**Product:** a miniature T-type bevel gearbox. It turns a drive through 90 degrees and gives it off at two opposite, in-line ends.

**Who needs it and why**
- Builders of working models, jigs and light machines, who must drive two loads from one small motor or a hand crank.

**Performance**
- Ratio 1:1. Runs both ways without end, and any end may be the driver.
- 0.25 N m at up to 400 rpm.
- Survives a stalled motor at 0.6 N m.
- 1,000 hours at full torque and speed with a flexible coupling on the single end.
- Same life with a belt pull of 60 N at the middle of the free shaft on either or both in-line ends.
- Single end also takes a hand crank: 8 N sideways at its tip.
- Rotary play between input and output: at most 1.5 degrees.

**Fits**
- Takes 8 mm bore couplings, pulleys and sprockets on all three ends: plain shaft, 8 mm h6, at least 20 mm free.
- Customers have no common hole pattern. They clamp the unit or drill it themselves.

**Size and mass**
- Within 125 x 100 x 30 mm, shafts included.
- Under 200 g.

**Environment**
- Indoors, dry, room temperature. The host machine provides the guards. Users can renew grease by hand.

**Business**
- 3,000 a year.
- Middle-priced: cost matters, but it must not feel like a toy.
- Our shop is a general precision works: sheet and press work, plastics and metal-powder moulding, turning, milling, grinding, sawing, welding, heat treatment and finishing. Castings, specialist gear cutting and catalogue parts come from suppliers.

The designer's answer:

**What the teeth ask of the bearings**

The power is tiny, so I suspect that the supports and not the teeth will set the limits. I design for 0.3 N m and 500 rpm, to have margin over the 0.25 N m and 400 rpm asked.

The 8 mm shafts are given, and they set the smallest useful gear. The teeth must start clear of the crossing shaft, whose surface lies 4 mm from the point where the axes meet, so I start them at 5 mm. With module 1 and 20 teeth the pitch circle is 20 mm and there is room for (10 − 5) × 1.41 = about 7 mm of tooth along the pitch cone. Sixteen teeth would leave only 4.2 mm. Twenty-four would just about fill the 30 mm thickness and push every wall 2 mm outward, to bring the tooth force down by only a tenth or so. I take 20.

The mean pitch radius is about 7.6 mm, so the force along the pitch circle is 300 / 7.6 = 39 N. With a 20 degree pressure angle and a 45 degree cone, thrust and radial push are each 39 × 0.364 × 0.707 = 10 N. A stall at 0.6 N m doubles all of these.

Tooth bending is 39 / (6.3 × 0.76 × 0.35) = about 23 MPa, using the tooth length at the tips, the mean module and a form factor of 0.35. That is little for steel. For acetal, over tens of millions of turns, it is about the fatigue limit, and a plastic hub holds screws badly. The gears are C45 steel, with the teeth induction-hardened against wear.

**A slice of tube for a body**

The body must hold three bearing seats on two axes that meet. A closed casting would need a die and a cover, yet the host machine already guards the drive. Plates screwed together would put joints between seats that must line up. A slice of square aluminium tube gives all the walls in one piece, with open faces for setting the mesh and greasing it. I use 50 x 50 tube with a 5 mm wall, cut 25 mm deep. The gears measure 21 mm across, so they stay 2 mm inside each face. The faces are flat and parallel for clamping, and the fourth wall is left blank for the customer's holes.

The frame's volume is about 20.8 cm³, which is 56 g in aluminium. In steel it would be 163 g and take the whole unit to about 270 g, past the limit. I choose 6063-T6.

**One shaft that runs through, one that hangs out**

The through shaft is easy. Its two ball rows stand 48.1 mm apart, one in each side wall. The other shaft cannot be held on both sides of its gear, because the through shaft is in the way. It must overhang from one wall.

One narrow bearing cannot hold it square. A projecting sleeve would spread two bearings well, but it is another machined piece. I try two flanged MF128ZZ bearings (8 x 12 x 3.5) back to back in the wall itself. Their ball rows are only 3.8 mm apart, with the gear force 13.2 mm inward of the inner row. If they run loose, the inner one bears 39 × (13.2 + 3.8) / 3.8 = 175 N, and 350 N at stall. Its static rating is about 250 N, so that fails.

Preload cures it. If the inner rings are pressed toward each other, the contact lines slope outward and meet the axis about 7 mm apart, at a contact angle near 18 degrees. The inner bearing then sees 39 × 18.5 / 7 = 103 N, or about 210 N at stall. I bond the inner rings to the shaft while a 10 N spring squeezes them, so the pair keeps its preload without a nut.

The pair needs room. Behind its flange each bearing is 2.7 mm wide, 5.4 mm for two, and the wall is 5 mm. A 6 mm wall would take them, but would leave 0.2 mm between hub and flange. So I spot-face the wall on both sides to 4.5 mm and lay a 0.6 mm shim under each flange. That leaves 4.5 + 1.2 − 5.4 = 0.3 mm between the bearings. Both cuts are placed from the outside of the wall, so the tube's own wall tolerance drops out.

**Holding things on plain shafts**

Both shafts are stainless 303, bought as ground h6 bar, because the customer's couplings and my bearings want the same 8 mm. With no shoulders, nothing needs turning to diameter. The through shaft is 112 mm long and the stub 56 mm. The stub's inner end stops 2 mm short of the through shaft.

Each gear has two M4 set screws at 90 degrees, on flats 4 mm long and 0.3 mm deep. A cross pin would hold as well, but would fix the mesh for good. On the flats the through gear can slide 0.7 mm each way to set the backlash. The flats also keep these screws' burrs below the shaft surface, so they pass the bores when the shaft is drawn out. The collars' marks lie on plain shaft and must be stoned off first.

Three aluminium collars, 14 mm across and 7.5 mm wide, locate the shafts. Collars and hubs are wider than the bearings' inner rings, so rings 10 mm across stand between them: 0.5 mm shims at the collars and a 1 mm spacer behind the stub gear. The spacer also fixes that gear's mounting distance at 18 mm. The through shaft's inner rings are bonded under the same 10 N squeeze as the stub's, so neither shaft has end play.

**Making 3,000 sets**

- Frame: sawn from extruded tube, faced, then drilled and reamed. The opposed seats are reamed in one pass so that they line up.
- Shafts: sawn from ground bar, faced and chamfered, with the flats milled. Each also gets two shallow grooves for the retaining compound.
- Gears: both are alike, so one mould serves 6,000 a year. A supplier could generate the teeth gap by gap. Metal injection moulding forms all 20 at once, and they draw freely because they taper toward the apex. Hub and bore are then turned in jaws that seat on the teeth.
- Collars: turned from bar in one chucking, which keeps face and bore square.
- Collar shims: blanked from strip, 9,000 a year. The spacer and flange shims are laser-cut.
- Bought: four bearings and ten M4 x 4 cup point screws with a locking patch.

**Order of assembly**

The side bearings are pressed in from outside. The stub's pair, each with its flange shim, is drawn in from both sides of the wall. Spacer and first gear go in through the open face, the stub is pushed through with compound in its grooves, and the gear screws are tightened. Shim and collar follow, are squeezed with 10 N until the compound sets, and are locked. The second gear is held in mesh while the through shaft is slid in. The shaft is stopped 4 mm short, where both its grooves lie bare, one of them between hub and bearing, and they are filled with compound. It is pushed home and its first shim and collar are locked on. The others follow, are squeezed with 10 N until the compound sets, and are locked. The gear is slid to set the backlash and locked, and the teeth are greased.

**Check against the brief**

Ratio, running both ways and driving from any end: met, with 20 teeth on each gear and no stops. The two outputs turn opposite ways when each is seen from its own end.

Torque and speed: met by calculation at 0.3 N m and 500 rpm. Stall at 0.6 N m: met by calculation, with 210 N on a bearing rated at about 250 N and tooth bending doubled to 46 MPa. A gear's two screws should hold about 3 N m, an estimate still to be tested. I estimate that the races dent at about 0.7 N m, so the driver must stall below that.

Life with a coupling: 1,000 hours at 400 rpm is 24 million turns. I estimate 80 million for the stub's pair, over three times what is asked, still to be tested. Life with belts: two 60 N belts pulling opposite ways put about 86 + 26 on the nearer side bearing and the gear adds 26, so 138 N. (500 / 138)³ gives 48 million turns, so balls and races meet it by calculation. With only a sliding fit the inner rings would creep under a belt: 0.005 mm of clearance would let them slip 3.14 × 0.005 = 0.016 mm a turn, or some 380 m in 24 million turns. So they are bonded to the through shaft, like the stub's. Each bond covers 3.14 × 8 × 3.5 = 88 mm², and 138 N loads it with about 1.6 N/mm² on average, roughly a quarter of the 6 N/mm² that I count on from a medium-strength compound. But that is a static strength, and the load goes round the bond 24 million times. So life with belts is not yet shown for the bond: its peak stress has to be worked out and set against the compound's fatigue strength before release, and the bond has still to be tested under a belt. The same goes for the stub's bonds at 103 N.

Hand crank: 10 N at the tip, where 8 N is asked, adds about 51 N to the inner bearing, 154 N in all against a static rating of about 250 N. Met by calculation.

Play: 0.12 mm of backlash on a 10 mm radius is 0.7 degrees of the 1.5 allowed, and there is no end play to add. Met if the mesh is set with care, and to be measured on each unit.

Shaft ends: 7.995 mm, within h6 (7.991 to 8.000), with 22.2 mm free on the through shaft and 27.7 mm on the stub, where 20 mm is asked. Met. Clamping and drilling: met, with flat, parallel faces and a blank fourth wall. Size: 112 x 87 x 25 mm within 125 x 100 x 30, met. Mass: 165 g of the 200 allowed, met. Indoor use: met while the steel gears are kept greased, which the open faces let users do by hand. Price: not costed, so the middle price stays open until parts and work are priced for 3,000 a year, before release.

I accept some weak spots. A belt does not belong on the stub: 47 N there cuts the pair's life to an estimated 7 million turns. The mesh is open, and the collar screws stand 1 mm proud, so the host's guard must cover both. The bonds of both shafts must be warmed to free them, and a shaft that has been drawn out needs new bearings.

design.py (build123d, millimetres) builds the pieces and their assembly, and ends with product, the parts list, where each made piece names the folder of its shop programs. Its other words: bodies: what moves as one, the first standing still; joins: how the copies of a body hold; joints: a tree, each at 0 in the pose drawn; couples: gears, screws, belts and cables; order: each copy with the way it comes from, and how far; show: about six seconds of the product at work; part_of: the larger machine; yearly: how many are made in a year; spec: the ratings, loads, sizes and flows of such a product.

FILE: design.py
"""Miniature open-frame T-type mitre gearbox, 1:1."""
from math import acos, asin, atan, cos, degrees, pi, radians, sin, tan

from build123d import *


# Frame
FRAME, WALL, DEPTH = 50, 5, 25
AXIS_Z = DEPTH / 2
# The stub's wall is spot-faced on both sides from its outside, which leaves 4.5 of any tube wall from 4.6 to 5.5
SPOT_D, SPOT_OUTSIDE, SPOT_INSIDE = 14.5, 0.1, 0.4

# Flanged, shielded ball bearing MF128ZZ
BORE, BEARING_D, BEARING_W = 8, 12, 3.5
FLANGE_D, FLANGE_W = 13.6, 0.8
INNER_RING_D, SHIELD_BORE, SHIELD_D, SHIELD_RECESS = 9.1, 9.2, 11, 0.2
SEAT_D = BEARING_D - 0.01  # ISO 286 M7: a tighter seat would pinch the thin ring

# Shafts: ground stock with plain 8 mm ends, ISO 286 h6
SHAFT_D = BORE - 0.005
THROUGH_L, SHAFT_CHAMFER = 112, 0.5
STUB_L = 56  # its inner end lies flush in the gear
FLAT_L, FLAT_DEPTH = 4, 0.3  # under each screw of a gear: it takes the torque and keeps the point's burr out of the bores
GLUE_GROOVE_W, GLUE_GROOVE_DEPTH = 2, 0.05  # holds retaining compound under each bearing's inner ring

# Cup point set screws ISO 4029 M4 x 4, two to each hub and collar, tightened to 1.5 N m in a gear and 0.8 N m in a collar
SCREW_D, SCREW_PITCH, SCREW_L, SCREW_CHAMFER = 4, 0.7, 4, 0.45
SOCKET, SOCKET_DEPTH = 2, 1.5
POINT_D, CUP_D, CUP_DEPTH = 2, 1.8, 0.5
SCREW_ANGLES = (0, 90)

# Mitre gear, with induction-hardened teeth; its heights count from the apex of the pitch cone
MODULE, TEETH, PRESSURE_ANGLE, PITCH_ANGLE = 1, 20, 20, 45
BACKLASH = 0.12
GEAR_D, CROWN_LAND = 21, 0.6
TOE_Z, TOE_LAND = 5, 0.2
DISH_Z = 6  # floor of the hollow in the toe
BACK_D, BACK_Z = 18.5, 11.5
HUB_D, MOUNTING, HUB_CHAMFER, HUB_SINK = 16, 18, 0.5, 4.4
HUB_SCREW_Z = (BACK_Z + MOUNTING) / 2
PITCH_R = MODULE * TEETH / 2
CONE_DISTANCE = PITCH_R / sin(radians(PITCH_ANGLE))
TIP_ANGLE = PITCH_ANGLE + degrees(atan(MODULE / CONE_DISTANCE))
ROOT_ANGLE = PITCH_ANGLE - degrees(atan(1.25 * MODULE / CONE_DISTANCE))
CROWN_Z = GEAR_D / 2 / tan(radians(TIP_ANGLE))
TOE_R = TOE_Z * tan(radians(TIP_ANGLE))
DISH_R = TOE_R - TOE_LAND - (DISH_Z - TOE_Z)

# Collar
COLLAR_D, COLLAR_W, COLLAR_CHAMFER, COLLAR_SINK = 14, 7.5, 0.3, 4.8

# Spacer and shims keep the hub and the collars off the bearings' outer rings
SHIM_D, SHIM_BORE, SHIM_T = 10, 8.1, 0.5
SPACER_BORE = 8.2
# A shim under both of the stub's flanges leaves 0.3 between the two bearings, so that they can be preloaded
FLANGE_SHIM_D, FLANGE_SHIM_BORE, FLANGE_SHIM_T = 13.8, 12.2, 0.6

# Places along the shafts, from where their axes cross
SIDE_BEARING_AT = FRAME / 2 + FLANGE_W
SIDE_COLLAR_AT = SIDE_BEARING_AT + SHIM_T
INNER_SPOT_AT, OUTER_SPOT_AT = FRAME / 2 - WALL + SPOT_INSIDE, FRAME / 2 - SPOT_OUTSIDE
INNER_BEARING_AT = INNER_SPOT_AT - FLANGE_SHIM_T - FLANGE_W
OUTER_BEARING_AT = OUTER_SPOT_AT + FLANGE_SHIM_T + FLANGE_W
STUB_COLLAR_AT = OUTER_BEARING_AT + SHIM_T
SPACER_T = round(INNER_BEARING_AT - MOUNTING, 1)

# Places on each shaft, from its end
THROUGH_FLATS_Z, STUB_FLATS_Z = THROUGH_L / 2 + HUB_SCREW_Z, HUB_SCREW_Z - DISH_Z
THROUGH_GROOVES_Z = (THROUGH_L / 2 - SIDE_BEARING_AT + BEARING_W / 2, THROUGH_L / 2 + SIDE_BEARING_AT - BEARING_W / 2)
STUB_GROOVES_Z = (INNER_BEARING_AT + BEARING_W / 2 - DISH_Z, OUTER_BEARING_AT - BEARING_W / 2 - DISH_Z)

# How far the first screw of each gear and collar is turned from upright
STUB_GEAR_TURN, THROUGH_GEAR_TURN = 84, -129
LEFT_COLLAR_TURN, RIGHT_COLLAR_TURN, STUB_COLLAR_TURN = 85, 37, -98

CENTRE = (0, 0, AXIS_Z)
LEFT, RIGHT, FRONT, BACK, UP = (-1, 0, 0), (1, 0, 0), (0, -1, 0), (0, 1, 0), (0, 0, 1)


def along(way, distance, turn=0):
    """A place on one of the three arms of the T, with z pointing outward and x turned from upright."""
    return Plane(CENTRE, x_dir=UP, z_dir=way).location * Location((0, 0, distance), (0, 0, turn))


def screw_places(radius, z):
    """Where the two set screws of a hub cross this radius, with z pointing outward."""
    return [Rotation(0, 0, angle) * Location((radius, 0, z), (0, 90, 0)) for angle in SCREW_ANGLES]


def make_frame():
    with BuildPart() as frame:
        with BuildSketch():
            Rectangle(FRAME, FRAME)
            Rectangle(FRAME - 2 * WALL, FRAME - 2 * WALL, mode=Mode.SUBTRACT)
        extrude(amount=DEPTH)
        with Locations([along(way, FRAME / 2) for way in (LEFT, RIGHT, FRONT)]):
            Hole(SEAT_D / 2, WALL)
        with BuildSketch(along(FRONT, INNER_SPOT_AT - SPOT_INSIDE)):
            Circle(SPOT_D / 2)
        extrude(amount=SPOT_INSIDE, mode=Mode.SUBTRACT)
        with BuildSketch(along(FRONT, OUTER_SPOT_AT)):
            Circle(SPOT_D / 2)
        extrude(amount=SPOT_OUTSIDE, mode=Mode.SUBTRACT)
    return frame.part


def make_shaft(length, flats_z, grooves_z):
    with BuildPart() as shaft:
        with BuildSketch():
            Circle(SHAFT_D / 2)
        extrude(amount=length)
        chamfer(shaft.edges().filter_by(GeomType.CIRCLE), SHAFT_CHAMFER)
        with BuildSketch(*screw_places(SHAFT_D / 2, flats_z)):
            Rectangle(FLAT_L, SHAFT_D)
        extrude(amount=-FLAT_DEPTH, mode=Mode.SUBTRACT)
        with BuildSketch(Plane.XZ):
            with Locations([(SHAFT_D / 2, z) for z in grooves_z]):
                Rectangle(2 * GLUE_GROOVE_DEPTH, GLUE_GROOVE_W)
        revolve(axis=Axis.Z, mode=Mode.SUBTRACT)
    return shaft.part


def make_through_shaft():
    return make_shaft(THROUGH_L, THROUGH_FLATS_Z, THROUGH_GROOVES_Z)


def make_stub_shaft():
    return make_shaft(STUB_L, STUB_FLATS_Z, STUB_GROOVES_Z)


def gap_points(z):
    """One side of a tooth gap in the plane at z: the root's middle and corner, then a spherical involute to past the tip."""
    base = asin(sin(radians(PITCH_ANGLE)) * cos(radians(PRESSURE_ANGLE)))

    def involute(cone):
        roll = acos(cos(cone) / cos(base))
        return roll / sin(base) - atan(tan(roll) / sin(base))

    def point(cone, turn):
        return z * tan(cone) * cos(turn), z * tan(cone) * sin(turn)

    half_gap = pi / TEETH / 2 + BACKLASH / PITCH_R / 4 - involute(radians(PITCH_ANGLE))
    cones = [base + (radians(TIP_ANGLE + 1) - base) * (i / 6) ** 1.5 for i in range(7)]
    root = [point(radians(ROOT_ANGLE), turn) for turn in (0, half_gap)]
    return root + [point(cone, half_gap + involute(cone)) for cone in cones]


def make_tooth_gap():
    """The room between two teeth, with a rounded root; it tapers toward the apex."""
    with BuildPart() as gap:
        for z in (TOE_Z - 1, BACK_Z + 1):
            middle, corner, *flank = gap_points(z)
            with BuildSketch(Plane.XY.offset(z)):
                with BuildLine():
                    Bezier(middle, corner, flank[0], weights=[1, 2, 1])
                    Spline(flank)
                    Line(flank[-1], (flank[-1][0], 0))
                    mirror(about=Plane.XZ)
                make_face()
        loft(ruled=True)
    return gap.part


def make_mitre_gear():
    gap = make_tooth_gap()
    with BuildPart() as gear:
        with BuildSketch(Plane.XZ) as blank:
            Polygon((BORE / 2, DISH_Z), (DISH_R, DISH_Z), (TOE_R - TOE_LAND, TOE_Z), (TOE_R, TOE_Z),
                    (GEAR_D / 2, CROWN_Z), (GEAR_D / 2, CROWN_Z + CROWN_LAND), (BACK_D / 2, BACK_Z),
                    (HUB_D / 2, BACK_Z), (HUB_D / 2, MOUNTING), (BORE / 2, MOUNTING), align=None)
            chamfer(blank.vertices().group_by(Axis.Y)[-1].sort_by(Axis.X)[-1], HUB_CHAMFER)
        revolve(axis=Axis.Z)
        with PolarLocations(0, TEETH, start_angle=180 / TEETH):
            add(gap, mode=Mode.SUBTRACT)
        with Locations(screw_places(HUB_D / 2, HUB_SCREW_Z)):
            CounterSinkHole(SCREW_D / 2, HUB_SINK / 2, HUB_D / 2, 90)
    return gear.part


def make_collar():
    with BuildPart() as collar:
        with BuildSketch():
            Circle(COLLAR_D / 2)
        extrude(amount=COLLAR_W)
        chamfer(collar.edges().filter_by(GeomType.CIRCLE), COLLAR_CHAMFER)
        Hole(BORE / 2)
        with Locations(screw_places(COLLAR_D / 2, COLLAR_W / 2)):
            CounterSinkHole(SCREW_D / 2, COLLAR_SINK / 2, COLLAR_D / 2, 90)
    return collar.part


def make_ring(outside, inside, width):
    with BuildPart() as ring:
        with BuildSketch():
            Circle(outside / 2)
            Circle(inside / 2, mode=Mode.SUBTRACT)
        extrude(amount=width)
    return ring.part


def make_gear_spacer():
    return make_ring(SHIM_D, SPACER_BORE, SPACER_T)


def make_shim():
    return make_ring(SHIM_D, SHIM_BORE, SHIM_T)


def make_flange_shim():
    return make_ring(FLANGE_SHIM_D, FLANGE_SHIM_BORE, FLANGE_SHIM_T)


def make_bearing_inner_ring():
    return make_ring(INNER_RING_D, BORE, BEARING_W)


def make_bearing_outer_ring():
    """The flange's free face is at z = 0."""
    # balls, cage and shields are one solid with the ring
    with BuildPart() as ring:
        with BuildSketch():
            Circle(FLANGE_D / 2)
        extrude(amount=FLANGE_W)
        with BuildSketch():
            Circle(BEARING_D / 2)
        extrude(amount=BEARING_W)
        with BuildSketch(Plane.XY, Plane.XY.offset(BEARING_W - SHIELD_RECESS)):
            Circle(SHIELD_D / 2)
        extrude(amount=SHIELD_RECESS, mode=Mode.SUBTRACT)
        Hole(SHIELD_BORE / 2)
    return ring.part


def make_set_screw():
    with BuildPart() as screw:
        with BuildSketch():
            Circle(SCREW_D / 2)
        extrude(amount=-SCREW_L)
        chamfer(screw.edges().sort_by(Axis.Z)[-1], SCREW_CHAMFER)
        chamfer(screw.edges().sort_by(Axis.Z)[0], (SCREW_D - POINT_D) / 2)
        with Locations((0, 0, CUP_DEPTH / 2 - SCREW_L)):
            Cone(CUP_D / 2, 0, CUP_DEPTH, mode=Mode.SUBTRACT)
        with BuildSketch():
            RegularPolygon(SOCKET / 2, 6, major_radius=False)
        extrude(amount=-SOCKET_DEPTH, mode=Mode.SUBTRACT)
    return screw.part


INWARD = Rotation(180, 0, 0)
BEARINGS = [along(LEFT, SIDE_BEARING_AT) * INWARD, along(RIGHT, SIDE_BEARING_AT) * INWARD,
            along(FRONT, INNER_BEARING_AT), along(FRONT, OUTER_BEARING_AT) * INWARD]
GEARS = [along(FRONT, 0, STUB_GEAR_TURN), along(RIGHT, 0, THROUGH_GEAR_TURN)]
COLLARS = [along(LEFT, SIDE_COLLAR_AT, LEFT_COLLAR_TURN), along(RIGHT, SIDE_COLLAR_AT, RIGHT_COLLAR_TURN),
           along(FRONT, STUB_COLLAR_AT, STUB_COLLAR_TURN)]
SHIMS = [along(LEFT, SIDE_BEARING_AT), along(RIGHT, SIDE_BEARING_AT), along(FRONT, OUTER_BEARING_AT)]
FLANGE_SHIMS = [along(FRONT, INNER_SPOT_AT - FLANGE_SHIM_T), along(FRONT, OUTER_SPOT_AT)]
SCREWS = [*[gear * place for gear in GEARS for place in screw_places(SHAFT_D / 2 - FLAT_DEPTH + SCREW_L, HUB_SCREW_Z)],
          *[collar * place for collar in COLLARS for place in screw_places(SHAFT_D / 2 + SCREW_L, COLLAR_W / 2)]]

if __name__ == "__main__":
    gear, collar, shim, screw = make_mitre_gear(), make_collar(), make_shim(), make_set_screw()
    outer_ring, inner_ring, flange_shim = make_bearing_outer_ring(), make_bearing_inner_ring(), make_flange_shim()
    assembly = Compound(children=[
        Location() * make_frame(),  # Frame-1
        along(RIGHT, -THROUGH_L / 2, THROUGH_GEAR_TURN) * make_through_shaft(),  # Through shaft-1
        along(FRONT, DISH_Z, STUB_GEAR_TURN) * make_stub_shaft(),  # Stub shaft-1
        *[place * gear for place in GEARS],  # Mitre gear
        *[place * collar for place in COLLARS],  # Collar
        along(FRONT, MOUNTING) * make_gear_spacer(),  # Gear spacer-1
        *[place * shim for place in SHIMS],  # Shim
        *[place * flange_shim for place in FLANGE_SHIMS],  # Flange shim
        *[place * outer_ring for place in BEARINGS],  # Bearing outer ring
        *[place * inner_ring for place in BEARINGS],  # Bearing inner ring
        *[place * screw for place in SCREWS],  # Set screw
    ])


def put(copy, way, travel):
    return {"put": [copy], "from": way, "travel": travel}


def press_bearing(n, way):
    return {"put": [f"Bearing outer ring-{n}", f"Bearing inner ring-{n}"], "from": way, "travel": 2 * BEARING_W}


def draw_in_bearing(n, shim, way):
    """The shim is slipped over the bearing, and a draw bolt through the wall pulls both home."""
    steps = [press_bearing(n, way), put(shim, tuple(-Vector(way)), BEARING_W)]
    return [{"group": f"bearing {n}", "steps": steps}, put(f"@bearing {n}", way, 2 * BEARING_W)]


def tighten(*numbers):
    return [put(f"Set screw-{n}", tuple(SCREWS[n - 1].z_axis.direction), 2 * SCREW_L) for n in numbers]


# The stub's bearings are preloaded back to back, so their contact lines meet the axis about 7 apart. At rated torque the worst ball
# then bears 42 N of the 113 that would dent a race, and the pair lasts 80 million turns (L10, 2,700 h at rated speed).
# With a 40 mm crank on the stub, or its rated side load at the tip, that is 63 N and 20 million. Belts belong on the through shaft.
RATED_NM, RATED_RPM, EFFICIENCY, STUB_SIDE_LOAD = 0.3, 500, 0.9, 10
BEARING = {"bought": "flanged ball bearing MF128ZZ 8 x 12 x 3.5", "material": "bearing steel 100Cr6", "finish": "steel"}
product = {
    "name": "Miniature T-type mitre gearbox",
    "yearly": 3000,
    "part_of": "drive of a model, jig or light machine",
    "pieces": {
        "Frame": {"folder": "frame", "material": "aluminium 6063-T6", "finish": "aluminium"},
        "Through shaft": {"folder": "through_shaft", "material": "stainless steel 303", "finish": "stainless steel"},
        "Stub shaft": {"folder": "stub_shaft", "material": "stainless steel 303", "finish": "stainless steel"},
        "Mitre gear": {"folder": "mitre_gear", "material": "steel C45", "finish": "steel"},
        "Collar": {"folder": "collar", "material": "aluminium 6061-T6", "finish": "aluminium"},
        "Gear spacer": {"folder": "gear_spacer", "material": "stainless steel 304", "finish": "stainless steel"},
        "Shim": {"folder": "shim", "material": "stainless steel 304", "finish": "stainless steel"},
        "Flange shim": {"folder": "flange_shim", "material": "stainless steel 304", "finish": "stainless steel"},
        "Bearing outer ring": {**BEARING, "grams": 0.8},
        "Bearing inner ring": {**BEARING, "grams": 0.4},
        "Set screw": {"bought": "cup point set screw ISO 4029 M4x4, 45H, with locking patch", "material": "alloy steel 42CrMo4",
                      "finish": "blackened steel", "grams": 0.25,
                      "threads": [{"male": True, "d": SCREW_D, "pitch": SCREW_PITCH, "from": [0, 0, 0], "to": [0, 0, -SCREW_L]}]},
    },
    # spacer and shims turn with their shaft by friction only
    "bodies": {
        "frame": ["Frame-1"],
        "stub": ["Stub shaft-1", "Mitre gear-1", "Gear spacer-1", "Shim-3", "Collar-3",
                 "Bearing inner ring-3", "Bearing inner ring-4", *[f"Set screw-{n}" for n in (1, 2, 9, 10)]],
        "through": ["Through shaft-1", "Mitre gear-2", "Shim-1", "Shim-2", "Collar-1", "Collar-2",
                    "Bearing inner ring-1", "Bearing inner ring-2", *[f"Set screw-{n}" for n in range(3, 9)]],
    },
    # The flanges, not the fit, take the thrust. The inner rings are bonded with medium-strength retaining compound.
    "joins": [*[[f"Bearing outer ring-{n}", "Frame-1", "press"] for n in (1, 2, 3, 4)],
              *[[f"Bearing inner ring-{n}", "Through shaft-1", "glue"] for n in (1, 2)],
              *[[f"Bearing inner ring-{n}", "Stub shaft-1", "glue"] for n in (3, 4)]],
    "joints": [
        {"name": "input", "type": "hinge", "on": "frame", "moves": "stub", "at": CENTRE, "axis": FRONT},
        {"name": "output", "type": "hinge", "on": "frame", "moves": "through", "at": CENTRE, "axis": RIGHT},
    ],
    "couples": [{"follows": "output", "drive": "input", "ratio": -1, "between": ["Mitre gear-2", "Mitre gear-1"]}],
    "order": [
        {"put": ["Frame-1"]},
        press_bearing(1, LEFT), press_bearing(2, RIGHT),
        *draw_in_bearing(3, "Flange shim-1", BACK), *draw_in_bearing(4, "Flange shim-2", FRONT),
        put("Gear spacer-1", UP, DEPTH), put("Mitre gear-1", UP, DEPTH), put("Stub shaft-1", FRONT, STUB_L), *tighten(1, 2),
        # the preload: a 10 N spring squeezes collar and gear together until the compound has set; then the collar is locked
        put("Shim-3", FRONT, STUB_L), put("Collar-3", FRONT, STUB_L), *tighten(9, 10),
        # the through shaft is stopped 4 short, where both its grooves lie bare, to fill them with compound
        {"put": ["Mitre gear-2"], "path": [(0, WALL, 0), (0, 0, DEPTH)]}, put("Through shaft-1", LEFT, THROUGH_L),
        put("Shim-1", LEFT, FRAME), put("Collar-1", LEFT, FRAME), *tighten(5, 6),
        # a 10 N spring squeezes the two collars together until the compound has set; then the second one is locked
        put("Shim-2", RIGHT, FRAME), put("Collar-2", RIGHT, FRAME), *tighten(7, 8),
        # the second gear is slid along its flats to set the backlash, and the teeth are greased
        *tighten(3, 4),
    ],
    "show": [{"move": {"input": 540}, "seconds": 4, "steady": True}, {"move": {"input": 360}, "seconds": 2}],
    "spec": {
        "size": [THROUGH_L, FRAME / 2 + DISH_Z + STUB_L, DEPTH],
        "grams": 165,
        "mates": [["Stub shaft-1", "plain shaft 8", (0, -DISH_Z - STUB_L, AXIS_Z), FRONT],
                  ["Through shaft-1", "plain shaft 8", (-THROUGH_L / 2, 0, AXIS_Z), LEFT],
                  ["Through shaft-1", "plain shaft 8", (THROUGH_L / 2, 0, AXIS_Z), RIGHT]],
        "rpm": RATED_RPM,
        "lubricant": "lithium grease NLGI 2 on the teeth",
        "loads": [{"joint": "input", "newton_metres": RATED_NM},
                  {"on": "Stub shaft-1", "newtons": STUB_SIDE_LOAD, "way": UP, "at": (0, -DISH_Z - STUB_L, AXIS_Z)}],
        "work": [{"drive": "input", "by": "motor", "out": "output", "travel": 360,
                  "rated": 1000 * RATED_NM, "newtons": 1000 * RATED_NM * EFFICIENCY}],
    },
}
